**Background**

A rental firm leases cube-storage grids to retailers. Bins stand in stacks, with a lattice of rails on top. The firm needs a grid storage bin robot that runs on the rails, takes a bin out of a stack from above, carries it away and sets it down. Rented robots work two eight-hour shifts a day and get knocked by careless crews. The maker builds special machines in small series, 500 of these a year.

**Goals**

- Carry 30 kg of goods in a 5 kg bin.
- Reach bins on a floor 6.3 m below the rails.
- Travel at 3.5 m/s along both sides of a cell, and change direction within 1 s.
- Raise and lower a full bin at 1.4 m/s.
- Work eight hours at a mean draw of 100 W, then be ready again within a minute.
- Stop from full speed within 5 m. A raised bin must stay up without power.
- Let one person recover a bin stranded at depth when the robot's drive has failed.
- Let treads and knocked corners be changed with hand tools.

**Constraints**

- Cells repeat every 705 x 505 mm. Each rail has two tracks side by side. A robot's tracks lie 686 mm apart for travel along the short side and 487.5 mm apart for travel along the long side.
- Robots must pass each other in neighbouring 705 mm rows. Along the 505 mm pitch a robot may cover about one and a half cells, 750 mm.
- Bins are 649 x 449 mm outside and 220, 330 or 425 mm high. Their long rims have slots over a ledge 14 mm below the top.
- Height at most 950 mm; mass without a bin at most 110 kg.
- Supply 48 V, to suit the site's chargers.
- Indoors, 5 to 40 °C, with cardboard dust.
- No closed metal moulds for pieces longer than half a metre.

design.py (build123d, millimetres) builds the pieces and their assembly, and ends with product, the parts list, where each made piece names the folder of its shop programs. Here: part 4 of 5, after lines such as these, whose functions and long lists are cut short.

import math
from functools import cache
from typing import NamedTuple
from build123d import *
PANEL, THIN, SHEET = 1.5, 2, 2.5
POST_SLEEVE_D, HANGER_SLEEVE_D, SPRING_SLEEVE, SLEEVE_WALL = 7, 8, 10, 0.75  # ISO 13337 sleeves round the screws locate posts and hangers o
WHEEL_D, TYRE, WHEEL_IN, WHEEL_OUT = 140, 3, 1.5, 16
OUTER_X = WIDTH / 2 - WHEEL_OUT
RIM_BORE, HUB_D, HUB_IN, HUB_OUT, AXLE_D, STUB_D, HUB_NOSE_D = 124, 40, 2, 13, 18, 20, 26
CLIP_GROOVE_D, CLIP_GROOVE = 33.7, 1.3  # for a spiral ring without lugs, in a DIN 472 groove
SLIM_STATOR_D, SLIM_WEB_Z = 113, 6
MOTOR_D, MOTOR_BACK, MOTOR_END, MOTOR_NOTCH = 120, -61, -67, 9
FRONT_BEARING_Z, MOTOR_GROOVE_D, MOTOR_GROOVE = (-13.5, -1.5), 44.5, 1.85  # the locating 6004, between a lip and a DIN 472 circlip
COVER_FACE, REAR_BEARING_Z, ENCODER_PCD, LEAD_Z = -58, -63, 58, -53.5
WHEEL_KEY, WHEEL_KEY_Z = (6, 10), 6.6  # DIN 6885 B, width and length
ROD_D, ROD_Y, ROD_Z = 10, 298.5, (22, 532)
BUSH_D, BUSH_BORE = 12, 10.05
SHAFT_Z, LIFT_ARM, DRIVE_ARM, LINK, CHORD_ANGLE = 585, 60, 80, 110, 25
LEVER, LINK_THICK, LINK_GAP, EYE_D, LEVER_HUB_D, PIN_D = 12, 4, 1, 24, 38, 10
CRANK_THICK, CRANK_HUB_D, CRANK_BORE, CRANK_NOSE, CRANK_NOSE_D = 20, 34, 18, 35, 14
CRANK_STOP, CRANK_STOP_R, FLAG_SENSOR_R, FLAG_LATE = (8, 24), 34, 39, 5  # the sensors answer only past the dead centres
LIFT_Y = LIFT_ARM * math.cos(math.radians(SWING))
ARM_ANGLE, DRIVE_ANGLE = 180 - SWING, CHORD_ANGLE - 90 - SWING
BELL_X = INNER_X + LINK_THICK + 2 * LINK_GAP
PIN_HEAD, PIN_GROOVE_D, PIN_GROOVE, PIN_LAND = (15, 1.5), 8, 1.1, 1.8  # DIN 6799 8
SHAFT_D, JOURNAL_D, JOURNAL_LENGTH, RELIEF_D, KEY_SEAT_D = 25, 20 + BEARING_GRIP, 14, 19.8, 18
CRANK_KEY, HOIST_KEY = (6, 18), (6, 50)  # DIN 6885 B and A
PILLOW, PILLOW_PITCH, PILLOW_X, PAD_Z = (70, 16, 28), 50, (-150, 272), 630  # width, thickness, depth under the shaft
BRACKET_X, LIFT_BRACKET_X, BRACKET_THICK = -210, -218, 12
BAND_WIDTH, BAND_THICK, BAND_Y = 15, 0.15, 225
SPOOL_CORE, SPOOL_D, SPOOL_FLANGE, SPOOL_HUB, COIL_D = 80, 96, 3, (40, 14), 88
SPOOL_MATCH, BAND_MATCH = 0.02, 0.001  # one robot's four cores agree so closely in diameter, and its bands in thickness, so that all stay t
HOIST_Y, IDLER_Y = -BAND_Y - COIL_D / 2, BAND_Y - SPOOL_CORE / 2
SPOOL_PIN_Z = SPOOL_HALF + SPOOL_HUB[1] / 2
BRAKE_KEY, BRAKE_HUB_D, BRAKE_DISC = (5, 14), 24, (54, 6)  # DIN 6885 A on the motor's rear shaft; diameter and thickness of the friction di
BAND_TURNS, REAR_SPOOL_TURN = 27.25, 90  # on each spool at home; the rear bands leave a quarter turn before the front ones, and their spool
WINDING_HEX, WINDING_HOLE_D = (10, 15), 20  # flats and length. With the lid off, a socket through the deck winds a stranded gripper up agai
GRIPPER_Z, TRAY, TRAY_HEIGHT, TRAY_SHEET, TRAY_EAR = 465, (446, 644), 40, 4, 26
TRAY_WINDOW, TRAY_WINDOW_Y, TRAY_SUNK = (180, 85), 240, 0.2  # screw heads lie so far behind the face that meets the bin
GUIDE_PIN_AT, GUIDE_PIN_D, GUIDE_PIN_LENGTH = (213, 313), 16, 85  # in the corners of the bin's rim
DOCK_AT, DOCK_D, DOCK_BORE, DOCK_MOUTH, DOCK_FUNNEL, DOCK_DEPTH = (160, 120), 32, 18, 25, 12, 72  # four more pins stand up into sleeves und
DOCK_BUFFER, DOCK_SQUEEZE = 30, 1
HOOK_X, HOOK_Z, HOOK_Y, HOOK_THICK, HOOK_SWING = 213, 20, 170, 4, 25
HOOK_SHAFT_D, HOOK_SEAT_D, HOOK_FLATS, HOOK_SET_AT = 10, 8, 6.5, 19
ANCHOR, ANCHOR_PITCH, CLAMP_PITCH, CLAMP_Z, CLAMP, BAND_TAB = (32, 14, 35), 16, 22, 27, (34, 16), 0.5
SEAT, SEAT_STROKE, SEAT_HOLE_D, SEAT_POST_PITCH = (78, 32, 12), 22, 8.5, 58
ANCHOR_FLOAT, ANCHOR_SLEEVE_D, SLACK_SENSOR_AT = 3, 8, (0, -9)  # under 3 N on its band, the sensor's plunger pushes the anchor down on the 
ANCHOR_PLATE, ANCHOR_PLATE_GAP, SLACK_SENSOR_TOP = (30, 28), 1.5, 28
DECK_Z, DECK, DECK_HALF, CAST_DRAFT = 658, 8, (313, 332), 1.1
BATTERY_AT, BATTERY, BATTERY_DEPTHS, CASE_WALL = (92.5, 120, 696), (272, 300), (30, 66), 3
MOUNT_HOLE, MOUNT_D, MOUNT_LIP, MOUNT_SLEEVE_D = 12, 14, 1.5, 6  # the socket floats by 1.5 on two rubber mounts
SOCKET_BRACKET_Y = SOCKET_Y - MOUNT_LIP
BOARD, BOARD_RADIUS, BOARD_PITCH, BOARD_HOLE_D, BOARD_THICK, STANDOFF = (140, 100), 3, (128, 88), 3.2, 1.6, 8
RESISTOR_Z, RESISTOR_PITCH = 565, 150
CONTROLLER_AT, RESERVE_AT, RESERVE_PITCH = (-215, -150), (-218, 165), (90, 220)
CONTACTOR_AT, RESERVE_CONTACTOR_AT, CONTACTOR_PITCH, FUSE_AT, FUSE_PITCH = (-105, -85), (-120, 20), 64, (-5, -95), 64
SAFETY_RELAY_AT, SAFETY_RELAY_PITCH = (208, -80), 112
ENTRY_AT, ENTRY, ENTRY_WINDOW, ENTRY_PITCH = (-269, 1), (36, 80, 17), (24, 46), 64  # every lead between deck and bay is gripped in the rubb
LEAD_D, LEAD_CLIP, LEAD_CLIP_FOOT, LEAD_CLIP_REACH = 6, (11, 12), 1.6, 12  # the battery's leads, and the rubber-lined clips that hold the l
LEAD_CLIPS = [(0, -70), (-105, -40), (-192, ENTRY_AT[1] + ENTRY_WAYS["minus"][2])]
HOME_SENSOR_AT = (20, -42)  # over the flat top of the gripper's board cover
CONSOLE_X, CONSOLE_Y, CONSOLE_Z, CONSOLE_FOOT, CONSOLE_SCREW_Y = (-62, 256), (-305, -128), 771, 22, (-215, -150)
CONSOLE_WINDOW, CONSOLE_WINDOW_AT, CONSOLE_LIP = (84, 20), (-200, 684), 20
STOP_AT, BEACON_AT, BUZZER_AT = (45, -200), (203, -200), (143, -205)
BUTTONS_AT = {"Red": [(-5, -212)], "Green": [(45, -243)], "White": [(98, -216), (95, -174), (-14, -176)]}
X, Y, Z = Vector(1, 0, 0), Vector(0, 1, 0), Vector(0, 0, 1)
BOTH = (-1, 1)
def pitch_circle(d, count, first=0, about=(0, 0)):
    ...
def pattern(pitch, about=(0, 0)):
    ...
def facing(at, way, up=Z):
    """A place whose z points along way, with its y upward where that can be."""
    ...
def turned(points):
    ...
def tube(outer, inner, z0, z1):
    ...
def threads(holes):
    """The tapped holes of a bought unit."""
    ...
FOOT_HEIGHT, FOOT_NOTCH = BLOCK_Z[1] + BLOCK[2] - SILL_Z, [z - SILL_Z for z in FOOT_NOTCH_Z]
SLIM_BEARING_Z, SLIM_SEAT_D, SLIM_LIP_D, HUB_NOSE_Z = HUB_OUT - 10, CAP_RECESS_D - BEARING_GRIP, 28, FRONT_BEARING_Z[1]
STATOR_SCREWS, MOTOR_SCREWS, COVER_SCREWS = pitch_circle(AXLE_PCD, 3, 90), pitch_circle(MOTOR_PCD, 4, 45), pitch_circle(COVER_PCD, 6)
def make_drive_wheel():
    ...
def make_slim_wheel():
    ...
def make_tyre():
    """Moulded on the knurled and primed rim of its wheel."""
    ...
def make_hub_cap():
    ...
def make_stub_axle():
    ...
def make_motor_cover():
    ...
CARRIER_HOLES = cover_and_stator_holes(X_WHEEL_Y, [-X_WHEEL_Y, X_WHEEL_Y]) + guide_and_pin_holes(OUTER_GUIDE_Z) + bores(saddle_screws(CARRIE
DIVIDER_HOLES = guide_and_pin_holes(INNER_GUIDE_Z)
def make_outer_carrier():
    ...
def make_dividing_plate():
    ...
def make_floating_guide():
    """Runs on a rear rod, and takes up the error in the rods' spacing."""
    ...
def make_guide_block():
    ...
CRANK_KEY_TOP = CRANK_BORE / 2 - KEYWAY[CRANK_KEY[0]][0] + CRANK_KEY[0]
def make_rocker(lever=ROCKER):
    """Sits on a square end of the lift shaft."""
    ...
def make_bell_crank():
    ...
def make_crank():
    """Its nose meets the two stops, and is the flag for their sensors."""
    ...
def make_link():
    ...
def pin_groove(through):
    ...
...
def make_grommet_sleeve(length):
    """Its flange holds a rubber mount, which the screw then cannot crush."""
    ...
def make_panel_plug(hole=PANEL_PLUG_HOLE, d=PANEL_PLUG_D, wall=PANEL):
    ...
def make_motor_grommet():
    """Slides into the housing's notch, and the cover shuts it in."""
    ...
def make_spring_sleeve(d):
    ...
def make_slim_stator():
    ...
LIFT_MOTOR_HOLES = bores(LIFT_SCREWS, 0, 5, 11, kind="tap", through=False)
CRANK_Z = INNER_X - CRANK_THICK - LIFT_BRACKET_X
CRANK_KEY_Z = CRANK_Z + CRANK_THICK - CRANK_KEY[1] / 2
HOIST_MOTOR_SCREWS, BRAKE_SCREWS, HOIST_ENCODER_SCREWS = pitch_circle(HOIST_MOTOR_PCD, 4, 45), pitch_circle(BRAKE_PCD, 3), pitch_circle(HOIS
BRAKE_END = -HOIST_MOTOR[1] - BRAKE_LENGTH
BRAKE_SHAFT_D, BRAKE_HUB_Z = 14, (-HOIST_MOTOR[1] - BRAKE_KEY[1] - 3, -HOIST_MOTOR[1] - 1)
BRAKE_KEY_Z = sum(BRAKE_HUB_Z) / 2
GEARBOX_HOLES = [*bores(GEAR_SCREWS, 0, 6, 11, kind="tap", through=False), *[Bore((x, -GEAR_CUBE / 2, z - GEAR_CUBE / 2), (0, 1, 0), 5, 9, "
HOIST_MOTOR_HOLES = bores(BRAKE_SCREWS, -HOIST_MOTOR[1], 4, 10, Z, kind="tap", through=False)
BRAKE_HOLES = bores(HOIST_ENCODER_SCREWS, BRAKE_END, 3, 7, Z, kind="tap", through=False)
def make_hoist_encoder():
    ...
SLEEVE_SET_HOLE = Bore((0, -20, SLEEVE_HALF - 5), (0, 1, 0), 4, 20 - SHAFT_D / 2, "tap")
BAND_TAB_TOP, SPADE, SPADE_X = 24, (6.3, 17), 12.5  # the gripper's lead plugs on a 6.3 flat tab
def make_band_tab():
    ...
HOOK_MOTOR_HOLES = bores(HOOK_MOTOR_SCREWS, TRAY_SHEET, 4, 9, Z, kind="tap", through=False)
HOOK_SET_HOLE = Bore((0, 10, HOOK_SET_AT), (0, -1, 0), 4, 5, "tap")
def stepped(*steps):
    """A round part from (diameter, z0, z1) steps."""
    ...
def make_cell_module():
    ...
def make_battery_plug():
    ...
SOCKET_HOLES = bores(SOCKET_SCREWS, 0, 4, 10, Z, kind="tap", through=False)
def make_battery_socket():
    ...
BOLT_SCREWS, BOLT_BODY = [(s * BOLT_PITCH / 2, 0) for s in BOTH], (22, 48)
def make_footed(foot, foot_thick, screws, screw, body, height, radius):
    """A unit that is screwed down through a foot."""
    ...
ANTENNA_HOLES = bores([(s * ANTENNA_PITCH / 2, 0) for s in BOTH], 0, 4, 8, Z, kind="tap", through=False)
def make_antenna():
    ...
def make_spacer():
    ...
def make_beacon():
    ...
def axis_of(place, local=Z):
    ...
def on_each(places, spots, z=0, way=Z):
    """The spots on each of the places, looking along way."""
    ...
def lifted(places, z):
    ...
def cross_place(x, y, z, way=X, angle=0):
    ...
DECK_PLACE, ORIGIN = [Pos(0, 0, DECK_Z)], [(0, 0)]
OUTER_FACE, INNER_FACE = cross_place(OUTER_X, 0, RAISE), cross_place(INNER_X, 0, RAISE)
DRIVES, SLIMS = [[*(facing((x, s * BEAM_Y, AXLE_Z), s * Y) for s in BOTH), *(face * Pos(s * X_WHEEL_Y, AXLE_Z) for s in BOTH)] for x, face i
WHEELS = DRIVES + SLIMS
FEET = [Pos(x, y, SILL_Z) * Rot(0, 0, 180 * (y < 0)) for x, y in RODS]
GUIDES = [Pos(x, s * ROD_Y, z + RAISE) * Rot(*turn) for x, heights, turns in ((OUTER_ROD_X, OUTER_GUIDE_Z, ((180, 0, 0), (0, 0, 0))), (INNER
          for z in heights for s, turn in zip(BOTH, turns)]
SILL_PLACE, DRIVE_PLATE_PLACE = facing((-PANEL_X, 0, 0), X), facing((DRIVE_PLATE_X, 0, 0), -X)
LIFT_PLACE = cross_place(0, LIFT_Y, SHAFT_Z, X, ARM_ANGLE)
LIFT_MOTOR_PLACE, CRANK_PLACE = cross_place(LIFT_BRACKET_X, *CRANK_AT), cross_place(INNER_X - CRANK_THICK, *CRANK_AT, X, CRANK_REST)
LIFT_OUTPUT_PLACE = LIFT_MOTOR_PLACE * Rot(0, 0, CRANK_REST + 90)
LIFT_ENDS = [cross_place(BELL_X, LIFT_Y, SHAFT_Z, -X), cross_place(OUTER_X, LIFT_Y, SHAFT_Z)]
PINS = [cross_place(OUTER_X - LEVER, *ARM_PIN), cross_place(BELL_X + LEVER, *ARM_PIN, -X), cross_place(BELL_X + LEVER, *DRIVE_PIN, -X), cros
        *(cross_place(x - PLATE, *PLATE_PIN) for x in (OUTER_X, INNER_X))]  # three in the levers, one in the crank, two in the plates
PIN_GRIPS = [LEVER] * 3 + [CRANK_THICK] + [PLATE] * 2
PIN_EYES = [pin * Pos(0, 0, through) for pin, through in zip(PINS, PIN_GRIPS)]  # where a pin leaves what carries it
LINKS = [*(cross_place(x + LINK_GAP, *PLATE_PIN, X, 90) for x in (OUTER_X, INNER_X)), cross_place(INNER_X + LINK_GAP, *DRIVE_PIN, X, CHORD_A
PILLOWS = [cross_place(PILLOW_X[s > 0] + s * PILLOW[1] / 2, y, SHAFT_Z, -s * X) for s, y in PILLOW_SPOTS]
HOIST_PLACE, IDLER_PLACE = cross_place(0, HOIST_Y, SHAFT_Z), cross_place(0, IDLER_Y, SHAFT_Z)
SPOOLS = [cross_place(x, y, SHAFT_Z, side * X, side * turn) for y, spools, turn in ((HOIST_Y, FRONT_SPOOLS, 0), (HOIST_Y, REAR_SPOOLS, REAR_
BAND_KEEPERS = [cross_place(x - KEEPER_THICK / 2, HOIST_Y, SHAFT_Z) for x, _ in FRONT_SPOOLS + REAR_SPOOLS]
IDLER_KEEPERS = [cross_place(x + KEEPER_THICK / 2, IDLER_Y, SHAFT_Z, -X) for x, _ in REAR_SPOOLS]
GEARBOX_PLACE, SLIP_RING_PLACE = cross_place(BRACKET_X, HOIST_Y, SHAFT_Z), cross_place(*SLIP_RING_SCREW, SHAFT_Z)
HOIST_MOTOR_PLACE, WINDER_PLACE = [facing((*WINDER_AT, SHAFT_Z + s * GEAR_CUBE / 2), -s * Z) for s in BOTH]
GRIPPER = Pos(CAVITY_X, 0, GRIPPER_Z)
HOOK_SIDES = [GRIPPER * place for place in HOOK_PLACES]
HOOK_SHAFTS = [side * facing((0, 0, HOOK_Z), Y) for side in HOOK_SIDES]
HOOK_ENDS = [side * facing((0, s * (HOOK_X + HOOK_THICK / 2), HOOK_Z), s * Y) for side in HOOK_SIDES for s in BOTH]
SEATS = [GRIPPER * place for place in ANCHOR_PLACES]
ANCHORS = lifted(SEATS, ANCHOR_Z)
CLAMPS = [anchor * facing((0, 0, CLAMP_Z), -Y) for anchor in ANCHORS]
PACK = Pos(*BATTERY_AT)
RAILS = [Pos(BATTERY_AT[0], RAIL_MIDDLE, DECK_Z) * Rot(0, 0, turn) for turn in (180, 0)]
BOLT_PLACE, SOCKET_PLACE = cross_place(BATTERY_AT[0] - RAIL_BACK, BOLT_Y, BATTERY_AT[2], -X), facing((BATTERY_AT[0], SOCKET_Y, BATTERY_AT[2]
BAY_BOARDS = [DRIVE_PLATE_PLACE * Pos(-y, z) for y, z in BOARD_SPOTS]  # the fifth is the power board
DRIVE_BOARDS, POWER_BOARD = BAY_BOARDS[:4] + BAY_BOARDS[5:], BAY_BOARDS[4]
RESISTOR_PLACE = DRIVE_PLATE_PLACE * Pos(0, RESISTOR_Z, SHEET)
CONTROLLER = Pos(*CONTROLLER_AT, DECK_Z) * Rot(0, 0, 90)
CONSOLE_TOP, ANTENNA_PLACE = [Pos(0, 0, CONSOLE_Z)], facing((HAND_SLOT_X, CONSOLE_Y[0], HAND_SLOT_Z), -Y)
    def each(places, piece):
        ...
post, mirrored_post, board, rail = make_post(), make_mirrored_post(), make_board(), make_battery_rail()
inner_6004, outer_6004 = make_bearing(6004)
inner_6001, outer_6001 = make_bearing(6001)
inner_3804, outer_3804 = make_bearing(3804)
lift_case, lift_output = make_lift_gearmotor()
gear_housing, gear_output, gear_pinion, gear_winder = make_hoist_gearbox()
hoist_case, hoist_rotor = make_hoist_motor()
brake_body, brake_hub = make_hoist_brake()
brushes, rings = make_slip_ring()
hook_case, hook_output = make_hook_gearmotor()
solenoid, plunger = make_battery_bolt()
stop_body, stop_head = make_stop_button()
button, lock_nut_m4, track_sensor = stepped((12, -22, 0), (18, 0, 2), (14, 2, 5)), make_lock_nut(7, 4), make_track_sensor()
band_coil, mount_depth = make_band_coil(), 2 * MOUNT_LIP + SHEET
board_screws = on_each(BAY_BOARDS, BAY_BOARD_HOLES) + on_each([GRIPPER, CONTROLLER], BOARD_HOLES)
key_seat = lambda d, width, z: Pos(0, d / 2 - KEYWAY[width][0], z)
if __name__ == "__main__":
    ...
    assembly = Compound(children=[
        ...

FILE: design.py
        *each(lifted(DRIVES, FRONT_BEARING_Z[0]), inner_6004),  # Front bearing inner
        *each(lifted(DRIVES, FRONT_BEARING_Z[0]), outer_6004),  # Front bearing outer
        *each(lifted(DRIVES, FRONT_BEARING_Z[0] - 1.75), make_clip(MOTOR_GROOVE_D, 36, 1.75, 6)),  # Motor circlip
        *each(lifted(DRIVES, REAR_BEARING_Z), inner_6001),  # Rear bearing inner
        *each(lifted(DRIVES, REAR_BEARING_Z), outer_6001),  # Rear bearing outer
        *each(lifted(DRIVES, REAR_BEARING_Z), tube(27.5, 22, -1, 0)),  # Wave spring
        *each(DRIVES, make_motor_cover()),  # Motor cover
        *each(on_each(DRIVES, COVER_SCREWS, MOTOR_END, -Z), make_screw(7380, 4, 16)),  # Motor cover screw
        *each(DRIVES, make_motor_grommet()),  # Motor grommet
        *each(on_each(DRIVES, MOTOR_SCREWS), make_screw(7380, 5, 16)),  # Motor screw
        *each([drive * key_seat(AXLE_D, WHEEL_KEY[0], WHEEL_KEY_Z) for drive in DRIVES], make_key(*WHEEL_KEY)),  # Wheel key
        *each(DRIVES, make_drive_wheel()),  # Drive wheel
        *each(SLIMS, make_stub_axle()),  # Stub axle
        *each(SLIMS, make_slim_stator()),  # Slim stator
        *each(on_each(SLIMS, STATOR_SCREWS, SLIM_WEB_Z), make_screw(7380, 4, 12)),  # Stator screw
        *each(SLIMS, tube(RIM_BORE - 0.06, SLIM_STATOR_D + 1, SLIM_BEARING_Z, HUB_OUT)),  # Slim rotor
        *each(lifted(SLIMS, SLIM_BEARING_Z), inner_3804),  # Wheel bearing inner
        *each(lifted(SLIMS, SLIM_BEARING_Z), outer_3804),  # Wheel bearing outer
        *each(lifted(SLIMS, HUB_OUT), make_clip(CLIP_GROOVE_D, 28.9, 1.14, 1)),  # Wheel circlip
        *each(SLIMS, make_slim_wheel()),  # Slim wheel
        *each(WHEELS, make_tyre()),  # Tyre
        *each(WHEELS, make_hub_cap()),  # Hub cap
        *each(lifted(WHEELS, WHEEL_OUT), make_screw(10642, 6, 12)),  # Hub screw

        OUTER_FACE * make_outer_carrier(),  # Outer carrier-1
        INNER_FACE * make_dividing_plate(),  # Dividing plate-1
        *each(GUIDES[::2], make_guide_block()),  # Guide block
        *each(GUIDES[1::2], make_floating_guide()),  # Floating guide
        *each(GUIDES[::2], turned([(BUSH_BORE / 2, -10, 0.3), (BUSH_D / 2, -10, 0.4), (BUSH_D / 2, 10, 0.4), (BUSH_BORE / 2, 10, 0.3)])),  # Guide bush
        *each([face * facing(h.at, -Z) for face, holes in ((OUTER_FACE, CARRIER_HOLES), (INNER_FACE, DIVIDER_HOLES)) for h in holes if h.sink], make_screw(10642, 4, 14)),  # Guide screw
        *each([Pos(*p) for p in RODS], turned([(0, ROD_Z[0]), (ROD_D / 2 - 0.005, ROD_Z[0], 0.5), (ROD_D / 2 - 0.005, ROD_Z[1], 0.5), (0, ROD_Z[1])])),  # Guide rod
        *each(lifted(FEET, FOOT_HEIGHT), tube(15, ROD_D + 0.4, 0, 7)),  # Stop ring
        LIFT_PLACE * make_lift_shaft(),  # Lift shaft-1
        cross_place(BELL_X, LIFT_Y, SHAFT_Z, X, ARM_ANGLE) * make_bell_crank(),  # Bell crank-1
        cross_place(OUTER_X - LEVER, LIFT_Y, SHAFT_Z, X, ARM_ANGLE) * make_rocker(),  # Rocker-1
        *each(LIFT_ENDS, tube(22, 6.6, 0, 2)),  # Lever washer
        *each(lifted(LIFT_ENDS, 2), make_screw(7380, 6, 12)),  # Lever screw
        *each(LINKS, make_link()),  # Link
        *each(PINS[:3], make_lever_pin()),  # Lever pin
        PINS[3] * make_crank_pin(),  # Crank pin-1
        *each(PINS[4:], make_plate_pin()),  # Plate pin
        *each(PIN_EYES, turned([(BUSH_BORE / 2, 0.05), (9, 0.05), (9, LINK_GAP), (BUSH_D / 2, LINK_GAP), (BUSH_D / 2, LINK_GAP + LINK_THICK), (BUSH_BORE / 2, LINK_GAP + LINK_THICK)])),  # Link bush
        *each([pin * Pos(0, 0, pin_groove(through)) for pin, through in zip(PINS, PIN_GRIPS)], make_clip(16, PIN_GROOVE_D, 1, 6.6)),  # Pin clip
        LIFT_MOTOR_PLACE * make_lift_bracket(),  # Lift bracket-1
        LIFT_MOTOR_PLACE * lift_case,  # Lift gearmotor-1
        LIFT_OUTPUT_PLACE * lift_output,  # Lift output-1
        *each(on_each([LIFT_MOTOR_PLACE], LIFT_SCREWS, BRACKET_THICK - 5), make_screw(4762, 5, 16)),  # Lift motor screw
        *each(on_each([LIFT_MOTOR_PLACE], CRANK_STOPS), turned([(0, 0), (CRANK_STOP[0] / 2, 0, 0.8), (CRANK_STOP[0] / 2, CRANK_STOP[1], 0.8), (0, CRANK_STOP[1])])),  # Crank stop
        *each(on_each([LIFT_MOTOR_PLACE], FLAG_SENSORS), stepped((8, -20, CRANK_Z - 1))),  # Crank sensor
        *each(on_each([LIFT_MOTOR_PLACE], FLAG_SENSORS, 0, -Z), make_nut(13, 8, 4)),  # Sensor lock nut
        LIFT_OUTPUT_PLACE * key_seat(CRANK_BORE, CRANK_KEY[0], CRANK_KEY_Z) * make_key(*CRANK_KEY),  # Crank key-1
        CRANK_PLACE * make_crank(),  # Crank-1
        CRANK_PLACE * facing((-CRANK_KEY_TOP - 5, 0, CRANK_THICK / 2), -X) * make_screw(4026, 4, 5),  # Crank set screw-1

        *each(PILLOWS, make_bearing_block()),  # Bearing block
        *each(lifted(PILLOWS, PILLOW[1] - 12), inner_6004),  # Shaft bearing inner
        *each(lifted(PILLOWS, PILLOW[1] - 12), outer_6004),  # Shaft bearing outer
        *each(on_each(DECK_PLACE, HANGER_SCREWS, PAD_Z - DECK_Z - SPRING_SLEEVE / 2), make_spring_sleeve(HANGER_SLEEVE_D)),  # Hanger sleeve
        *each(on_each(DECK_PLACE, HANGER_SCREWS, -BOSS_SINK), make_screw(4762, 6, 35)),  # Hanger screw
        *each(on_each(DECK_PLACE, DECK_SCREWS, -BOSS_SINK), make_screw(4762, 6, 30)),  # Deck screw
        HOIST_PLACE * make_hoist_shaft(),  # Hoist shaft-1
        HOIST_PLACE * key_seat(KEY_SEAT_D, HOIST_KEY[0], HOIST_KEY_X) * make_key(*HOIST_KEY, SlotOverall),  # Hoist key-1
        IDLER_PLACE * make_idler_shaft(),  # Idler shaft-1
        *each(SPOOLS, make_spool()),  # Spool
        *each(on_each(SPOOLS, ORIGIN, SPOOL_PIN_Z, Y), tube(5, 3, -18, 18)),  # Spool pin
        *each([cross_place(x, HOIST_Y, SHAFT_Z) for x, _ in FRONT_SPOOLS], band_coil),  # Band coil
        *each([cross_place(x, HOIST_Y, SHAFT_Z, X, REAR_SPOOL_TURN) for x, _ in REAR_SPOOLS], band_coil),  # Rear band coil
        *each(BAND_KEEPERS, make_band_keeper()),  # Band keeper
        *each(IDLER_KEEPERS, make_idler_keeper()),  # Idler keeper
        *each(on_each(SPOOLS[:4], [(0, TERMINAL_Y + BAND_TAB)], 0, Y), make_screw(7380, 4, 10)),  # Band terminal
        SLIP_RING_PLACE * brushes,  # Slip ring housing-1
        SLIP_RING_PLACE * rings,  # Slip ring sleeve-1
        SLIP_RING_PLACE * facing((0, -SHAFT_D / 2 - 6, SLEEVE_SET_HOLE.at[2]), -Y) * make_screw(4026, 4, 6),  # Sleeve set screw-1
        GEARBOX_PLACE * make_gear_bracket(),  # Gear bracket-1
        GEARBOX_PLACE * gear_housing,  # Hoist gearbox-1
        GEARBOX_PLACE * gear_output,  # Hoist crown wheel-1
        HOIST_MOTOR_PLACE * gear_pinion,  # Hoist pinion-1
        WINDER_PLACE * gear_winder,  # Winding pinion-1
        facing((*WINDER_AT, DECK_Z), -Z) * make_panel_plug(WINDING_HOLE_D, WINDING_HOLE_D + 4, DECK),  # Deck plug-1
        *each(on_each([GEARBOX_PLACE], GEAR_SCREWS, BRACKET_THICK), make_screw(7380, 6, 20)),  # Gearbox screw
        HOIST_MOTOR_PLACE * hoist_case,  # Hoist motor-1
        HOIST_MOTOR_PLACE * hoist_rotor,  # Hoist rotor-1
        *each(on_each([HOIST_MOTOR_PLACE], HOIST_MOTOR_SCREWS, -10, -Z), make_screw(4762, 5, 16)),  # Hoist motor screw
        HOIST_MOTOR_PLACE * key_seat(BRAKE_SHAFT_D, BRAKE_KEY[0], BRAKE_KEY_Z) * make_key(*BRAKE_KEY, SlotOverall),  # Brake key-1
        HOIST_MOTOR_PLACE * brake_body,  # Hoist brake-1
        HOIST_MOTOR_PLACE * brake_hub,  # Brake hub-1
        *each(on_each([HOIST_MOTOR_PLACE], BRAKE_SCREWS, BRAKE_END, -Z), make_screw(4762, 4, 40)),  # Brake screw
        HOIST_MOTOR_PLACE * make_hoist_encoder(),  # Hoist encoder-1
        *each(on_each([HOIST_MOTOR_PLACE], HOIST_ENCODER_SCREWS, BRAKE_END - 3, -Z), make_screw(7380, 3, 8)),  # Hoist encoder screw
        Pos(*HOME_SENSOR_AT, DECK_Z) * stepped((12, -28, 0), (17, 0, 4), (10, 4, 18)),  # Home sensor-1
        *each([Pos(*p, PAD_Z) for p in DOCK_SCREWS], make_dock_sleeve()),  # Dock sleeve

        GRIPPER * make_gripper_tray(),  # Gripper tray-1
        *each(on_each([GRIPPER], GUIDE_PINS) + on_each([GRIPPER], DOCK_PINS, TRAY_SHEET, -Z), make_guide_pin()),  # Guide pin
        *each(on_each([GRIPPER], GUIDE_PINS, TRAY_SHEET) + on_each([GRIPPER], DOCK_PINS, 0, -Z), make_screw(7380, 6, 20)),  # Guide pin screw
        *each(on_each([GRIPPER], DOCK_PINS, TRAY_SHEET), tube(DOCK_D, GUIDE_PIN_D - 0.3, 0, DOCK_BUFFER)),  # Dock buffer
        *each(SEATS, make_anchor_seat()),  # Anchor seat
        *each(on_each(SEATS, SEAT_POSTS), make_seat_post()),  # Seat post
        *each(on_each(SEATS, SEAT_POSTS, SEAT[2]), make_seat_spring()),  # Seat spring
        *each(on_each([GRIPPER], TRAY_POST_HOLES, TRAY_SUNK, -Z), make_screw(10642, 4, 16)),  # Seat post screw

        *each(on_each(SEATS, [SLACK_SENSOR_AT]), stepped((4, 0, 1), (8, 1, SEAT[2]), (12, SEAT[2], SLACK_SENSOR_TOP))),  # Slack sensor
        *each(ANCHORS, make_band_anchor()),  # Band anchor
        *each(on_each(SEATS, ANCHOR_FEET), tube(ANCHOR_SLEEVE_D, 5.3, 0, ANCHOR_Z)),  # Anchor sleeve
        *each(lifted(SEATS, -SHEET), make_anchor_plate()),  # Anchor plate
        *each(on_each(SEATS, ANCHOR_FEET, -SHEET, -Z), make_screw(7380, 5, 30)),  # Anchor screw
        *each(CLAMPS, make_band_tab()),  # Band end
        *each(lifted(CLAMPS, BAND_TAB) + lifted(CLAMPS, -ANCHOR[1] - THIN), make_band_clamp()),  # Band clamp
        *each(on_each(CLAMPS, CLAMP_SCREWS, BAND_TAB + THIN), make_screw(4762, 4, 25)),  # Clamp screw
        *each(on_each(CLAMPS, CLAMP_SCREWS, -ANCHOR[1] - THIN, -Z), lock_nut_m4),  # Clamp nut
        *each(HOOK_SHAFTS, make_hook_shaft()),  # Hook shaft
        *each(on_each(HOOK_SIDES, [(0, s * HOOK_X + HOOK_THICK / 2) for s in BOTH], HOOK_Z, -Y), make_hook()),  # Hook
        *each(HOOK_ENDS, tube(12, 4.3, 0, 1)),  # Hook washer
        *each(lifted(HOOK_ENDS, 1), make_screw(7380, 4, 10)),  # Hook screw
        *each(on_each(HOOK_SIDES, [(0, s * HOOK_BEARING_Y) for s in BOTH], TRAY_SHEET), make_hook_bearing()),  # Hook bearing
        *each(on_each([GRIPPER], TRAY_BEARING_HOLES, TRAY_SUNK, -Z), make_screw(10642, 4, 14)),  # Hook bearing screw
        *each(HOOK_SIDES, hook_case),  # Hook gearmotor
        *each(HOOK_SHAFTS, hook_output),  # Hook output
        *each(on_each(HOOK_SHAFTS, [(0, HOOK_SHAFT_D / 2 - HOOK_SET_FLAT[1] + 5)], HOOK_SET_AT, Y), make_screw(4026, 4, 5)),  # Hook set screw
        *each(on_each([GRIPPER], TRAY_MOTOR_HOLES, 0, -Z), make_screw(7380, 4, 10)),  # Hook motor screw
        *each(on_each([GRIPPER], BIN_SWITCHES), stepped((4, -4, 0), (8, 0, TRAY_SHEET), (12, TRAY_SHEET, 26))),  # Bin switch
        GRIPPER * Pos(0, 0, STANDOFF) * board,  # Gripper board-1

        PACK * Rot(0, 180, 0) * make_battery_base(),  # Battery base-1
        PACK * make_battery_top(),  # Battery top-1
        PACK * make_cell_module(),  # Cell module-1
        PACK * make_battery_plug(),  # Battery plug-1
        *each(on_each([PACK], CASE_SCREWS, CASE_WALL), make_screw(4762, 4, 12)),  # Battery screw
        *each(on_each([PACK], CASE_SCREWS, -CASE_WALL, -Z), lock_nut_m4),  # Battery nut
        *each(RAILS, rail),  # Battery rail
        *each(on_each(DECK_PLACE, RAIL_SCREWS, RAIL_SOLE), make_screw(7380, 5, 12)),  # Rail screw
        BOLT_PLACE * solenoid,  # Bolt solenoid-1
        BOLT_PLACE * plunger,  # Bolt plunger-1
        *each(on_each([BOLT_PLACE], BOLT_SCREWS, 4), make_screw(4762, 4, 10)),  # Solenoid screw
        Pos(BATTERY_AT[0], SOCKET_BRACKET_Y, DECK_Z) * make_socket_bracket(),  # Socket bracket-1
        *each(on_each([SOCKET_PLACE], SOCKET_SCREWS, -MOUNT_LIP - SHEET), make_grommet(MOUNT_HOLE, MOUNT_D, MOUNT_SLEEVE_D, SHEET, MOUNT_LIP)),  # Socket mount
        *each(on_each([SOCKET_PLACE], SOCKET_SCREWS), make_grommet_sleeve(mount_depth)),  # Mount sleeve
        SOCKET_PLACE * make_battery_socket(),  # Battery socket-1
        *each(on_each([SOCKET_PLACE], SOCKET_SCREWS, -mount_depth - 1, -Z), make_screw(7380, 4, 14)),  # Socket screw
        *each(on_each(DECK_PLACE, SOCKET_BRACKET_SCREWS, SHEET), make_screw(7380, 4, 10)),  # Socket bracket screw
        Pos(*FUSE_AT, DECK_Z) * make_footed((78, 22), 4, pitch_circle(FUSE_PITCH, 2), 4, (52, 22), 26, 4),  # Fuse-1
        *each([Pos(*CONTACTOR_AT, DECK_Z), Pos(*RESERVE_CONTACTOR_AT, DECK_Z) * Rot(0, 0, 90)], make_footed((78, 30), 4, pitch_circle(CONTACTOR_PITCH, 2), 4, (48, 48), 58, 20)),  # Contactor
        Pos(*SAFETY_RELAY_AT, DECK_Z) * make_footed((124, 40), 4, pitch_circle(SAFETY_RELAY_PITCH, 2), 4, (98, 72), 27, 3),  # Safety relay-1
        *each(on_each(DECK_PLACE, SWITCHGEAR_SCREWS, 4), make_screw(7380, 4, 12)),  # Switchgear screw
        Pos(*RESERVE_AT, DECK_Z) * make_footed((110, 236), 4, pattern(RESERVE_PITCH), 5, (110, 200), 78, 8),  # Reserve store-1
        *each(on_each(DECK_PLACE, RESERVE_SCREWS, 4), make_screw(7380, 5, 12)),  # Reserve screw
        Pos(*ENTRY_AT, DECK_Z) * make_cable_entry(),  # Cable entry-1
        *each(on_each(DECK_PLACE, ENTRY_SCREWS, ENTRY[2]), make_screw(7380, 5, 25)),  # Entry screw
        *each(on_each(DECK_PLACE, LEAD_CLIPS), make_lead_clip()),  # Lead clip
        *each(on_each(DECK_PLACE, LEAD_CLIP_SCREWS, LEAD_CLIP_FOOT), make_screw(7380, 5, 10)),  # Lead clip screw

        DRIVE_PLATE_PLACE * make_drive_plate(),  # Drive plate-1
        *each([facing((*p, PAD_Z - SHEET), -Z) for p in DRIVE_PLATE_SCREWS], make_clinch_nut(6)),  # Drive plate nut
        RESISTOR_PLACE * make_footed((165, 40), 3, pitch_circle(RESISTOR_PITCH, 2), 4, (135, 60), 30, 2),  # Brake resistor-1
        *each(on_each([DRIVE_PLATE_PLACE], RESISTOR_SCREWS, 0, -Z), make_clinch_nut(4)),  # Resistor nut
        *each(on_each([DRIVE_PLATE_PLACE], RESISTOR_SCREWS, SHEET + 3), make_screw(7380, 4, 10)),  # Resistor screw
        *each(board_screws[:-4], tube(4.2, 3, 0, STANDOFF)),  # Standoff
        *each(lifted(DRIVE_BOARDS, STANDOFF), make_drive_board()),  # Drive board
        POWER_BOARD * Pos(0, 0, STANDOFF) * make_power_board(),  # Power board-1
        *each(on_each([CONTROLLER], BOARD_HOLES), make_spacer()),  # Spacer
        CONTROLLER * Pos(0, 0, STANDOFF) * board,  # Controller board-1
        *each(lifted(board_screws, STANDOFF + BOARD_THICK), make_screw(7380, 3, 6)),  # Board screw
        *each([GRIPPER * Pos(0, 0, TRAY_SHEET), CONTROLLER], make_board_cover()),  # Board cover
        *each(on_each([GRIPPER * Pos(0, 0, TRAY_SHEET), CONTROLLER], BOARD_COVER_HOLES, PANEL), make_screw(7380, 4, 6)),  # Board cover screw
        Pos(0, 0, DECK_Z) * make_console(),  # Console-1
        cross_place(CONSOLE_X[0], *CONSOLE_WINDOW_AT) * make_window_grommet(),  # Window grommet-1
        *each(on_each(DECK_PLACE, CONSOLE_SCREWS, THIN), make_screw(7380, 4, 10)),  # Console screw
        Pos(*STOP_AT, CONSOLE_Z) * stop_body,  # Stop switch-1
        Pos(*STOP_AT, CONSOLE_Z) * stop_head,  # Stop button-1
        Pos(*BEACON_AT, CONSOLE_Z) * make_beacon(),  # Beacon-1
        Pos(*BUZZER_AT, CONSOLE_Z) * stepped((22, -25, 0), (36, 0, 3)),  # Buzzer-1
        *each(on_each(CONSOLE_TOP, [STOP_AT, BEACON_AT, BUZZER_AT], -THIN, -Z), make_nut(27, 22, 6)),  # Panel nut
        *each(on_each(CONSOLE_TOP, BUTTONS_AT["Red"]), button),  # Red button
        *each(on_each(CONSOLE_TOP, BUTTONS_AT["Green"]), button),  # Green button
        *each(on_each(CONSOLE_TOP, BUTTONS_AT["White"]), button),  # White button
        *each(on_each(CONSOLE_TOP, BUTTONS, -THIN, -Z), make_nut(14, 12, 3)),  # Button nut
        ANTENNA_PLACE * make_antenna(),  # Antenna-1
        *each(on_each([ANTENNA_PLACE], [h.at[:2] for h in ANTENNA_HOLES], -THIN, -Z), make_screw(7380, 4, 8)),  # Antenna screw
    ])

    def made(folder, material, finish):
        return {"folder": folder, "material": material, "finish": finish}

    def unit(name, finish, grams, material="steel C45", holes=(), **more):
        return {"bought": name, "finish": finish, "material": material, "grams": grams, **({"threads": threads(holes)} if holes else {}), **more}

    def stock(name, **more):
        return {"bought": name, **more}

    def thread(male, d, pitch, z0, z1):
        return {"male": male, "d": d, "pitch": pitch, "from": [0, 0, z0], "to": [0, 0, z1]}

    def all_of(name, count, first=1):
        return [f"{name}-{k}" for k in range(first, first + count)]

    def share(name, k, count=1):
        """The copies that belong to the k-th unit, counted from 0."""
        return all_of(name, count, k * count + 1)

    def ones(k, *names):
        return [f"{name}-{k + 1}" for name in names]

    def put(copies, way=None, travel=60, **more):
        return {"put": [copies] if isinstance(copies, str) else copies, **({"from": Vector(way), "travel": travel} if way else {}), **more}

    def group(name, steps, way=None, travel=60):
        return [{"group": name, "steps": steps}, put("@" + name, way, travel)]

    BLACK, BLACK_PLASTIC, ALLOY, BENDING, EXTRUSION = "#1b1c1e paint", "#1e1f21 plastic", "aluminium 6061-T6", "aluminium 5052-H32", "aluminium 6063-T6"
    BIG_MOTOR, SLIM_MOTOR = "frameless brushless motor 102 x 25, 48 V 230 W, 4 N m at 6.2 A", "flat outrunner motor kit 124 x 10 with Hall sensors, 48 V 70 W, 1.2 N m at 2 A"
    LIFT_UNIT, HOOK_UNIT = "flat brushless geared motor 48 V 200 W, 60:1, shaft 18, 2 kN radial load, with Hall sensors", "worm geared motor 24 V 10 W with position sensor, hollow shaft 10"
    GEARBOX, HOIST_UNIT = "right-angle gearbox 8:1 with lip seals, hollow shaft 18, second input with hexagon 10, 1.5 kN radial load", "brushless servo motor 48 V 900 W, 2.9 N m at 24 A"
    SLIP_RING, BOLT, STOP = "through-bore slip ring 25, 4 ways 5 A, with torque fork", "solenoid bolt 24 V 8 W, spring locked, with release knob", "emergency stop button 22 mm, two break contacts, 24 V"
    BRAKE = "spring-applied brake 24 V 16 W, 6 N m, keyed hub 14"
    WHEEL_BEARING = "double-row angular contact ball bearing 3804 2RS, 20 x 32 x 10"
    # All four spools hold the same turns, 2.5 of which stay on at full depth, so a rear band is longer by its way across to the idler and round it
    BAND_END_Z = GRIPPER_Z + TRAY_SHEET + ANCHOR_Z + CLAMP_Z + BAND_TAB_TOP
    FRONT_BAND_LENGTH = round(math.pi * BAND_TURNS * (SPOOL_CORE + BAND_TURNS * BAND_THICK) + SHAFT_Z - BAND_END_Z)
    REAR_BAND_LENGTH = FRONT_BAND_LENGTH + round(IDLER_Y - HOIST_Y + math.pi * SPOOL_CORE / 4)
    # Screws in metal threads carry a locking patch to DIN 267-28, and ball bearings are sealed and C3, which these names leave out
    SCREWS = {
        "ISO7380 M3x6": ["Encoder screw", "Board screw"], "ISO7380 M3x8": ["Hoist encoder screw", "Saddle screw"], "ISO7380 M3x14": ["Sensor screw"],
        "ISO7380 M4x6": ["Board cover screw"], "ISO7380 M4x8": ["Sill screw", "Panel screw", "Antenna screw"],
        "ISO7380 M4x10": ["Lid bracket screw", "Band terminal", "Hook screw", "Hook motor screw", "Socket bracket screw", "Console screw", "Resistor screw"],
        "ISO7380 M4x12": ["Stator screw", "Switchgear screw"], "ISO7380 M4x14": ["Socket screw"], "ISO7380 M4x16": ["Motor cover screw"], "ISO7380 M4x18": ["Wheel cover screw"],
        "ISO7380 M5x10": ["Lead clip screw"], "ISO7380 M5x12": ["Lower post screw", "Rail screw", "Reserve screw"], "ISO7380 M5x16": ["Block screw", "Motor screw"],
        "ISO7380 M5x25": ["Entry screw"], "ISO7380 M5x30": ["Bumper screw", "Anchor screw"],
        "ISO7380 M6x12": ["Lid screw", "Lever screw"], "ISO7380 M6x20": ["Gearbox screw", "Guide pin screw"], "ISO10642 M4x14": ["Guide screw", "Hook bearing screw"], "ISO10642 M4x16": ["Seat post screw"],
        "ISO4762 M4x10": ["Solenoid screw"], "ISO4762 M4x12": ["Battery screw"], "ISO4762 M4x25": ["Clamp screw"], "ISO4762 M4x40": ["Brake screw"], "ISO4762 M5x16": ["Lift motor screw", "Hoist motor screw"],
        "ISO4762 M6x30": ["Deck screw"], "ISO4762 M6x35": ["Hanger screw"], "ISO4026 M4x5": ["Hook set screw", "Crank set screw"], "ISO4026 M4x6": ["Sleeve set screw"], "ISO2338 8x24": ["Crank stop"],
        "ISO10511 M3": ["Sensor nut"], "ISO10511 M4": ["Battery nut", "Clamp nut"], "ISO7089 M6": ["Lid washer"], "CLINCH M4": ["Sill nut", "Resistor nut"], "CLINCH M6": ["Lid nut", "Drive plate nut"],
        "STANDOFF M3x8": ["Standoff"], "DIN6799 8": ["Pin clip"], "BEARING 6001": ["Rear bearing inner", "Rear bearing outer"],
        "BEARING 6004": ["Front bearing inner", "Front bearing outer", "Shaft bearing inner", "Shaft bearing outer"]}
    pieces = {
        "Upper frame": made("upper_frame", "aluminium A356", "#3a3b3e paint"),
        "Post": made("post", EXTRUSION, BLACK),
        "Mirrored post": made("mirrored_post", EXTRUSION, BLACK),
        "Beam": made("beam", ALLOY, "aluminium"),
        "Mirrored beam": made("mirrored_beam", ALLOY, "aluminium"),
        "Foot block": made("foot_block", ALLOY, "aluminium"),
        "Corner block": made("corner_block", ALLOY, "aluminium"),
        "Bumper": made("bumper", "ABS", BLACK_PLASTIC),
        "Y wheel cover": made("y_cover", "ABS", BLACK_PLASTIC),
        "X wheel cover": made("x_cover", "ABS", BLACK_PLASTIC),
        "Bay sill": made("sill", "steel DC01", BLACK),
        "End panel": made("end_panel", "steel DC01", BLACK),
        "Side panel": made("side_panel", "steel DC01", BLACK),
        "Lid": made("lid", "ABS", "#2b2c2f plastic"),
        "Lid bracket": made("lid_bracket", BENDING, BLACK),
        "Motor housing": made("motor_housing", ALLOY, "aluminium"),
        "Motor cover": made("motor_cover", ALLOY, "aluminium"),
        "Motor shaft": made("motor_shaft", "alloy steel 42CrMo4", "blackened steel"),
        "Drive wheel": made("drive_wheel", ALLOY, "aluminium"),
        "Slim wheel": made("slim_wheel", ALLOY, "aluminium"),
        "Stub axle": made("stub_axle", "stainless steel 303", "stainless steel"),
        "Tyre": made("tyre", "TPU", "#d9dad6 plastic"),
        "Hub cap": made("hub_cap", "stainless steel 303", "stainless steel"),
        "Outer carrier": made("outer_carrier", ALLOY, "aluminium"),
        "Dividing plate": made("dividing_plate", ALLOY, "aluminium"),
        "Guide block": made("guide_block", EXTRUSION, "aluminium"),
        "Floating guide": made("floating_guide", "acetal (POM)", "white plastic"),
        "Lift shaft": made("lift_shaft", "steel C45", "blackened steel"),
        "Bell crank": made("bell_crank", "structural steel S355", "zinc steel"),
        "Rocker": made("rocker", "structural steel S355", "zinc steel"),
        "Crank": made("crank", "structural steel S355", "zinc steel"),
        "Link": made("link", "structural steel S355", "zinc steel"),
        "Lever pin": made("lever_pin", "stainless steel 303", "stainless steel"),
        "Crank pin": made("crank_pin", "stainless steel 303", "stainless steel"),
        "Plate pin": made("plate_pin", "stainless steel 303", "stainless steel"),
        "Lift bracket": made("lift_bracket", ALLOY, "aluminium"),
        "Gear bracket": made("gear_bracket", ALLOY, "aluminium"),
        "Bearing block": made("bearing_block", ALLOY, "aluminium"),
        "Hoist shaft": made("hoist_shaft", "steel C45", "blackened steel"),
        "Idler shaft": made("idler_shaft", "steel C45", "blackened steel"),
        "Spool": made("spool", "acetal (POM)", "white plastic"),
        "Band keeper": made("band_keeper", "acetal (POM)", "white plastic"),
        "Idler keeper": made("idler_keeper", "acetal (POM)", "white plastic"),
        "Dock sleeve": made("dock_sleeve", ALLOY, "aluminium"),
        "Gripper tray": made("gripper_tray", BENDING, "aluminium"),
        "Guide pin": made("guide_pin", "acetal (POM)", "white plastic"),
        "Band anchor": made("band_anchor", "acetal (POM)", "white plastic"),
        "Anchor seat": made("anchor_seat", "acetal (POM)", "white plastic"),
        "Anchor plate": made("anchor_plate", "stainless steel 304", "stainless steel"),
        "Seat post": made("seat_post", ALLOY, "aluminium"),
        "Seat spring": made("seat_spring", "spring steel", "zinc steel"),
        "Band clamp": made("band_clamp", "stainless steel 304", "stainless steel"),
        "Hook": made("hook", "stainless steel 304", "stainless steel"),
        "Hook shaft": made("hook_shaft", "stainless steel 303", "stainless steel"),
        "Hook bearing": made("hook_bearing", "acetal (POM)", "white plastic"),
        "Battery base": made("battery_base", "PC-ABS V0", BLACK_PLASTIC),
        "Battery top": made("battery_top", "PC-ABS V0", BLACK_PLASTIC),
        "Battery rail": made("battery_rail", EXTRUSION, "aluminium"),
        "Socket bracket": made("socket_bracket", BENDING, "aluminium"),
        "Drive plate": made("drive_plate", BENDING, "aluminium"),
        "Board cover": made("board_cover", BENDING, BLACK),
        "Console": made("console", BENDING, BLACK),
        "Drive board": made("drive_board", "FR4", "green plastic"),
        "Power board": made("power_board", "FR4", "green plastic"),
        "Controller board": made("controller_board", "FR4", "green plastic"),
        "Gripper board": made("gripper_board", "FR4", "green plastic"),

        **{name: stock(standard) for standard, names in SCREWS.items() for name in names},
        "Hub screw": stock("ISO10642 M6x12", finish="blackened steel"),
        "Upper post screw": stock("ISO7380 M5x20", finish="blackened steel"),
        "Post sleeve": unit("spring sleeve ISO 13337 7 x 10", "blackened steel", 1.1, "spring steel"),
        "Hanger sleeve": unit("spring sleeve ISO 13337 8 x 10", "blackened steel", 1.3, "spring steel"),
        "Panel plug": unit("blanking grommet for a 36 hole in 1.5 mm sheet", "black rubber", 3, "rubber"),
        "Wheel bearing inner": unit(WHEEL_BEARING, "steel", 10, "bearing steel 100Cr6"),
        "Wheel bearing outer": unit(WHEEL_BEARING, "steel", 17, "bearing steel 100Cr6"),
        "Motor stator": unit(BIG_MOTOR, "copper", 880),
        "Motor rotor": unit(BIG_MOTOR, "steel", 440),
        "Slim stator": unit(SLIM_MOTOR, "copper", 470),
        "Slim rotor": unit(SLIM_MOTOR, "steel", 140),
        "Wheel encoder": unit("off-axis magnetic encoder read board, 5 V", "green plastic", 9, "FR4"),
        "Encoder ring": unit("encoder magnet ring 50 x 30 x 4", "blackened steel", 25),
        "Wave spring": unit("bearing preload wave spring 27.5 x 22, 60 N at 1 mm", "steel", 1, "spring steel", flexible=True),
        "Motor grommet": unit("slide-in cable grommet for a 9 mm notch, cable 6", "black rubber", 1.5, "rubber"),
        "Motor circlip": unit("circlip DIN 472 42 x 1.75", "blackened steel", 6, "spring steel", flexible=True),
        "Wheel circlip": unit("spiral retaining ring for a 32 bore, DIN 472 groove, without lugs", "blackened steel", 2, "spring steel", flexible=True),
        "Window grommet": unit("oblong grommet for an 84 x 20 opening in 2 mm sheet", "black rubber", 4, "rubber"),
        "Cable entry": unit("split cable entry frame for a 46 x 24 cut-out, with strain-relief grommets", "black plastic", 45, "PA6-GF30 V0"),
        "Lead clip": unit("rubber-lined clip DIN 3016-1 6 x 12", "black rubber", 5, "stainless steel 304"),
        "Cable duct": unit("self-adhesive PVC U-channel 6.2 x 28, 170 long", "black plastic", 9, "PVC"),
        "Cable saddle": unit("flat cable saddle 19 x 6.5, two holes 30 apart", "black plastic", 1, "PA6"),
        "Bumper sleeve": unit("compression limiter 8 x 5.3 x 13", "blackened steel", 3),
        "Anchor sleeve": unit("spacer sleeve 8 x 5.3 x 15", "zinc steel", 3),
        "Wheel key": unit("parallel key DIN 6885 B 6 x 6 x 10", "steel", 3),
        "Crank key": unit("parallel key DIN 6885 B 6 x 6 x 18", "steel", 5),
        "Hoist key": unit("parallel key DIN 6885 A 6 x 6 x 50", "steel", 14),
        "Brake key": unit("parallel key DIN 6885 A 5 x 5 x 14", "steel", 2.5),
        "Lever washer": unit("washer DIN 440 6.6 x 22 x 2", "zinc steel", 5),
        "Hook washer": unit("washer DIN 9021 4.3 x 12 x 1", "zinc steel", 1),
        "Guide rod": unit("hardened and ground shaft 10 h6 x 510, ends chamfered", "chrome", 312, "hardened shaft steel"),
        "Guide bush": unit("PTFE-lined plain bush 10 x 12 x 20", "bronze", 5, "phosphor bronze"),
        "Link bush": unit("self-lubricating polymer flanged bush 10 x 12 x 5, 80 MPa", "#55585c plastic", 0.4, "PA6-GF30"),
        "Stop ring": unit("rubber buffer ring 15 x 10.4 x 7", "black rubber", 1, "rubber"),
        "Dock buffer": unit("cellular polyurethane buffer spring 32 x 15.7 x 30", "#d9b45a plastic", 9, "foam"),
        "Spool pin": unit("spring pin ISO 8752 5 x 36", "blackened steel", 4, "spring steel"),
        "Lift gearmotor": unit(LIFT_UNIT, "#303236 paint", 1900, holes=LIFT_MOTOR_HOLES),
        "Lift output": unit(LIFT_UNIT, "steel", 170),
        "Crank sensor": unit("inductive sensor M8, 24 V", "nickel", 14, "brass C360", threads=[thread(True, 8, 1, 14, -20)]),
        "Sensor lock nut": unit("thin lock nut M8 x 1", "nickel", 2, "brass C360", threads=[thread(False, 8, 1, 0, 4)]),
        "Hoist gearbox": unit(GEARBOX, "#4a5560 paint", 1500, "aluminium A380", GEARBOX_HOLES),
        "Hoist crown wheel": unit(GEARBOX, "steel", 480),
        "Hoist pinion": unit(GEARBOX, "steel", 30),
        "Winding pinion": unit(GEARBOX, "steel", 40),
        "Deck plug": unit("blanking grommet for a 20 hole in an 8 mm wall", "black rubber", 2, "rubber"),
        "Hoist motor": unit(HOIST_UNIT, "#303236 paint", 2100, holes=HOIST_MOTOR_HOLES),
        "Hoist rotor": unit(HOIST_UNIT, "steel", 900),
        "Hoist brake": unit(BRAKE, "zinc steel", 780, holes=BRAKE_HOLES),
        "Brake hub": unit(BRAKE, "steel", 70),
        "Hoist encoder": unit("magnetic shaft encoder, 5 V", "black plastic", 40, "PC"),
        "Slip ring housing": unit(SLIP_RING, "black plastic", 120, "PA6"),
        "Slip ring sleeve": unit(SLIP_RING, "brass", 110, "brass C360", [SLEEVE_SET_HOLE]),
        **{name: unit(f"stainless lifting band 15 x 0.15 with end lugs, {length} long, in a set of four matched to {BAND_MATCH}", "stainless steel", 110, "stainless spring steel 301", flexible=True)
           for name, length in (("Band coil", FRONT_BAND_LENGTH), ("Rear band coil", REAR_BAND_LENGTH))},
        "Band end": unit("band end tab with flat terminal, stainless, 32 x 0.5", "stainless steel", 3, "stainless spring steel 301"),
        "Home sensor": unit("optical distance sensor M12, 24 V", "nickel", 25, "brass C360", threads=[thread(True, 12, 1, 0, -28)]),
        "Slack sensor": unit("plunger switch M8, 24 V, 3 N, 4 mm travel", "nickel", 15, "brass C360", threads=[thread(True, 8, 0.75, SEAT[2], 1)]),
        "Track sensor": unit("optical track sensor, 24 V", "#55585c plastic", 20, "PC"),
        "Hook gearmotor": unit(HOOK_UNIT, "zinc steel", 220, holes=HOOK_MOTOR_HOLES),
        "Hook output": unit(HOOK_UNIT, "brass", 40, "brass C360", [HOOK_SET_HOLE]),
        "Bin switch": unit("plunger switch M8, 24 V", "nickel", 15, "brass C360", threads=[thread(True, 8, 0.75, TRAY_SHEET, 0)]),
        "Cell module": unit("lithium-ion battery module 13S5P 48 V 22 Ah with protection board and thermistor", "#3f7fbf plastic", 5850, "PC"),
        "Battery plug": unit("blind-mate battery connector plug, 60 V 80 A, with pilot and data contacts", "#c9a21b plastic", 70, "PA6-GF30 V0"),
        "Battery socket": unit("blind-mate battery connector socket, 60 V 80 A, with pilot and data contacts", "#c9a21b plastic", 90, "PA6-GF30 V0", SOCKET_HOLES),
        "Socket mount": unit("rubber mounting grommet 14 x 6 for a 12 hole", "black rubber", 1, "rubber"),
        "Mount sleeve": unit("flanged spacer sleeve 6 x 4.3 x 5.5", "zinc steel", 2),
        "Bolt solenoid": unit(BOLT, "blackened steel", 120),
        "Bolt plunger": unit(BOLT, "steel", 9),
        "Fuse": unit("fuse block 58 V with an 80 A main fuse and a 5 A branch fuse", "black plastic", 60, "PA6-GF30 V0"),
        "Contactor": unit("contactor 60 V 100 A, coil 24 V 6 W", "#d8d5cc plastic", 330, "PA6-GF30 V0"),
        "Safety relay": unit("two-channel safety relay 24 V 2 W, with instant contacts and contacts delayed 2.5 s", "#e8c51a plastic", 200, "PA6-GF30 V0"),
        "Brake resistor": unit("aluminium-housed brake resistor 2.2 ohm 200 W with thermal cut-out", "aluminium", 450, ALLOY),
        "Reserve store": unit("supercapacitor module 56 V 18 F with balancing, charge limiter and 30 A fuse", BLACK, 2400, ALLOY),
        "Spacer": unit("hexagon spacer M3 x 8, male and female", "brass", 2, "brass C360", threads=[thread(True, 3, 0.5, 0, -6), thread(False, 3, 0.5, STANDOFF, STANDOFF - 6)]),
        "Stop switch": unit(STOP, "#e8c51a plastic", 45, "PA6", threads=[thread(True, 22, 1, 0, -14)]),
        "Stop button": unit(STOP, "#d8281c plastic", 15, "PA6"),
        "Beacon": unit("LED beacon 24 V 2 W, 22 mm stem", "#e6e9ea plastic", 70, "PC", threads=[thread(True, 22, 1, 0, -14)]),
        "Buzzer": unit("panel buzzer 24 V 0.5 W, 22 mm", "black plastic", 20, "PA6", threads=[thread(True, 22, 1, 0, -14)]),
        "Panel nut": unit("panel nut M22 x 1", "black plastic", 3, "PA6", threads=[thread(False, 22, 1, 0, 6)]),
        **{f"{colour} button": unit(f"{colour.lower()} {kind} 12 mm, {volts} V", finish, 9, "PA6", threads=[thread(True, 12, 0.75, 0, -12)])
           for colour, kind, volts, finish in (("Red", "push button", 24, "#d0504a plastic"), ("Green", "latching on-off switch", 60, "#1f8f62 plastic"), ("White", "push button", 24, "#dddddd plastic"))},
        "Button nut": unit("panel nut M12 x 0.75", "nickel", 1.4, "brass C360", threads=[thread(False, 12, 0.75, 0, 3)]),
        "Antenna": unit("wireless LAN antenna in a radome, 2.4 GHz", "#d9d6cb plastic", 70, "ASA", ANTENNA_HOLES),
    }

    # Wheels 0 to 3 have the large motors, 4 to 7 the slim ones; in each four, two Y wheels come before two X wheels.
    WHEEL_NAMES = [f"{axis} wheel {side} {end}" for side in ("bay", "cavity") for axis in "YX" for end in ("front", "rear")]
    WHEEL_HOSTS = ["frame", "frame", "dividing plate", "dividing plate", "frame", "frame", "outer carrier", "outer carrier"]

    def turning(k):
        if k < 4:
            return ones(k, "Drive wheel", "Tyre", "Hub cap", "Hub screw", "Motor shaft", "Motor rotor", "Encoder ring", "Wheel key", "Front bearing inner", "Rear bearing inner")
        return ones(k - 4, "Slim wheel", "Slim rotor", "Wheel circlip", "Wheel bearing outer") + ones(k, "Tyre")

    def standing(k):
        if k < 4:
            return (ones(k, "Motor housing", "Motor stator", "Motor cover", "Wheel encoder", "Wave spring", "Motor grommet", "Motor circlip", "Front bearing outer", "Rear bearing outer")
                    + share("Encoder screw", k, 2) + share("Motor cover screw", k, 6) + share("Motor screw", k, 4))
        return ones(k - 4, "Stub axle", "Slim stator", "Wheel bearing inner") + ones(k, "Hub cap", "Hub screw") + share("Stator screw", k - 4, 3)

    def guiding(k):
        return share("Guide block", k, 2) + share("Guide bush", k, 2) + share("Floating guide", k, 2) + share("Guide screw", k, 8) + [f"Plate pin-{k + 1}", f"Pin clip-{k + 5}"]

    def hooking(k):
        return ones(k, "Hook shaft", "Hook output", "Hook set screw") + [c for name in ("Hook", "Hook washer", "Hook screw") for c in share(name, k, 2)]

    def anchoring(k):
        pairs = [c for name in ("Anchor sleeve", "Anchor screw", "Clamp screw", "Clamp nut") for c in share(name, k, 2)]
        return ones(k, "Band anchor", "Anchor plate", "Band end", "Band clamp") + [f"Band clamp-{k + 5}"] + pairs

    BAND_CORNERS = [f"{end} {side}" for end in ("front", "rear") for side in ("left", "right")]
    LINK_BUSHES, COILS, HOOKS = [(1, 5), (2, 6), (3, 4)], all_of("Band coil", 2) + all_of("Rear band coil", 2), ("front hooks", "rear hooks")
    BEAMS, BAY_SCREWS = ["Beam-1", "Mirrored beam-1"], len(BAY_BOARDS) * len(BAY_BOARD_HOLES)
    HANGER_NAMES = ["Gear bracket-1", *all_of("Bearing block", len(PILLOWS)), "Lift bracket-1"]
    bodies = {
        "frame": ["Upper frame-1"],
        "outer carrier": ["Outer carrier-1", "X wheel cover-1", "Track sensor-3", *share("Sensor screw", 2, 2), *share("Wheel cover screw", 2, 2), *all_of("Cable saddle", 3), *all_of("Saddle screw", 6), *guiding(0), *standing(6), *standing(7)],
        "dividing plate": ["Dividing plate-1", *guiding(1), *standing(2), *standing(3)],
        **{name: turning(k) for k, name in enumerate(WHEEL_NAMES)},
        "crank": ["Crank-1", "Lift output-1", "Crank key-1", "Crank set screw-1", "Crank pin-1", "Pin clip-4"],
        "rockers": ["Lift shaft-1", "Bell crank-1", "Rocker-1", *all_of("Lever washer", 2), *all_of("Lever screw", 2), *all_of("Lever pin", 3), *all_of("Pin clip", 3), *all_of("Shaft bearing inner", 2, 4)],
        **{name: [f"Link-{k + 1}", *(f"Link bush-{n}" for n in LINK_BUSHES[k])] for k, name in enumerate(("outer link", "inner link", "coupler"))},
        "winch": ["Hoist shaft-1", "Hoist key-1", "Hoist crown wheel-1", "Slip ring sleeve-1", "Sleeve set screw-1", "Shaft bearing inner-1", *COILS, *(c for name in ("Spool", "Spool pin", "Band terminal") for c in all_of(name, 4))],
        "hoist rotor": ["Hoist rotor-1", "Hoist pinion-1", "Brake key-1", "Brake hub-1"],
        "winding pinion": ["Winding pinion-1"],
        "idler": ["Idler shaft-1", *all_of("Spool", 2, 5), *all_of("Spool pin", 2, 5), *all_of("Shaft bearing inner", 2, 2)],
        "gripper": ["Gripper tray-1", "Gripper board-1", "Board cover-1", *all_of("Standoff", 4, BAY_SCREWS + 1), *all_of("Board screw", 4, BAY_SCREWS + 1), *all_of("Hook gearmotor", 2), *all_of("Bin switch", 2),
                    *(c for name in ("Dock buffer", "Hook bearing", "Hook motor screw", "Board cover screw") for c in all_of(name, 4)),
                    *(c for name in ("Guide pin", "Guide pin screw", "Seat post", "Seat post screw", "Seat spring", "Hook bearing screw") for c in all_of(name, 8))],
        **{f"{corner} seat": ones(k, "Anchor seat", "Slack sensor") for k, corner in enumerate(BAND_CORNERS)},
        **{f"{corner} anchor": anchoring(k) for k, corner in enumerate(BAND_CORNERS)},
        **{name: hooking(k) for k, name in enumerate(HOOKS)},
        "battery": ["Battery base-1", "Battery top-1", "Cell module-1", "Battery plug-1", *all_of("Battery screw", 6), *all_of("Battery nut", 6)],
        "bolt": ["Bolt plunger-1"],
    }

    joins = [
        *([*ones(k, a, b), how] for k in range(4) for a, b, how in (
            ("Motor stator", "Motor housing", "glue"), ("Motor rotor", "Motor shaft", "glue"), ("Encoder ring", "Motor shaft", "glue"), ("Front bearing inner", "Motor shaft", "press"),
            ("Rear bearing inner", "Motor shaft", "press"), ("Slim rotor", "Slim wheel", "glue"), ("Wheel bearing outer", "Slim wheel", "press"), ("Tyre", "Drive wheel", "overmould"),
            ("Guide bush", "Guide block", "press"), ("Stop ring", "Foot block", "glue"), ("Lid nut", "Lid bracket", "press"))),
        *([f"Tyre-{k + 5}", f"Slim wheel-{k + 1}", "overmould"] for k in range(4)),
        *([f"Dock buffer-{k + 1}", f"Guide pin-{k + 5}", "press"] for k in range(4)),
        *([f"Link bush-{n}", f"Link-{k + 1}", "press"] for k, pair in enumerate(LINK_BUSHES) for n in pair),
        *([f"Plate pin-{k + 1}", name, "press"] for k, name in enumerate(("Outer carrier-1", "Dividing plate-1"))),
        *([*ones(k, "Shaft bearing outer", "Bearing block"), "press"] for k in range(len(PILLOWS))),
        *([f"Shaft bearing inner-{k + 1}", shaft, "press"] for k, shaft in enumerate(["Hoist shaft-1"] + 2 * ["Idler shaft-1"] + 2 * ["Lift shaft-1"])),
        *([sleeve, name, "press"] for k, name in enumerate(HANGER_NAMES) for sleeve in share("Hanger sleeve", k, 2)),
        *([sleeve, "Upper frame-1", "press"] for sleeve in all_of("Post sleeve", len(POST_SCREWS))),
        *([f"Spool pin-{k + 1}", "Hoist shaft-1" if k < 4 else "Idler shaft-1", "press"] for k in range(6)),
        *([f"Standoff-{k + 1}", "Drive plate-1" if k < BAY_SCREWS else "Gripper tray-1", "press"] for k in range(BAY_SCREWS + 4)),
        *([copy, host, "press"] for name, host in (("Sill nut", "Bay sill-1"), ("Drive plate nut", "Drive plate-1"), ("Resistor nut", "Drive plate-1"), ("Crank stop", "Lift bracket-1")) for copy in all_of(name, 2)),
        *([f"Cable duct-{k + 1}", name, "glue"] for k, name in enumerate(BEAMS)),
        ["Cell module-1", "Battery base-1", "glue"],
        ["Hoist pinion-1", "Hoist rotor-1", "press"],  # the gearbox's own clamping hub grips the motor's shaft
    ]

    def hinge(name, on, moves, place, axis=None, **more):
        return {"name": name, "type": "hinge", "on": on, "moves": moves, "at": place.position, "axis": axis or axis_of(place), **more}

    LINK_EYES = lifted(PIN_EYES, LINK_GAP + LINK_THICK / 2)
    WINCH_MM = math.pi * (SPOOL_CORE + COIL_D) / 2 / 360  # band paid out in a degree at the mean coil; it is about 5% more at the top and 5% less at the bottom
    FRONT_BAND = Vector(FRONT_SPOOLS[0][0], -BAND_Y, SHAFT_Z)
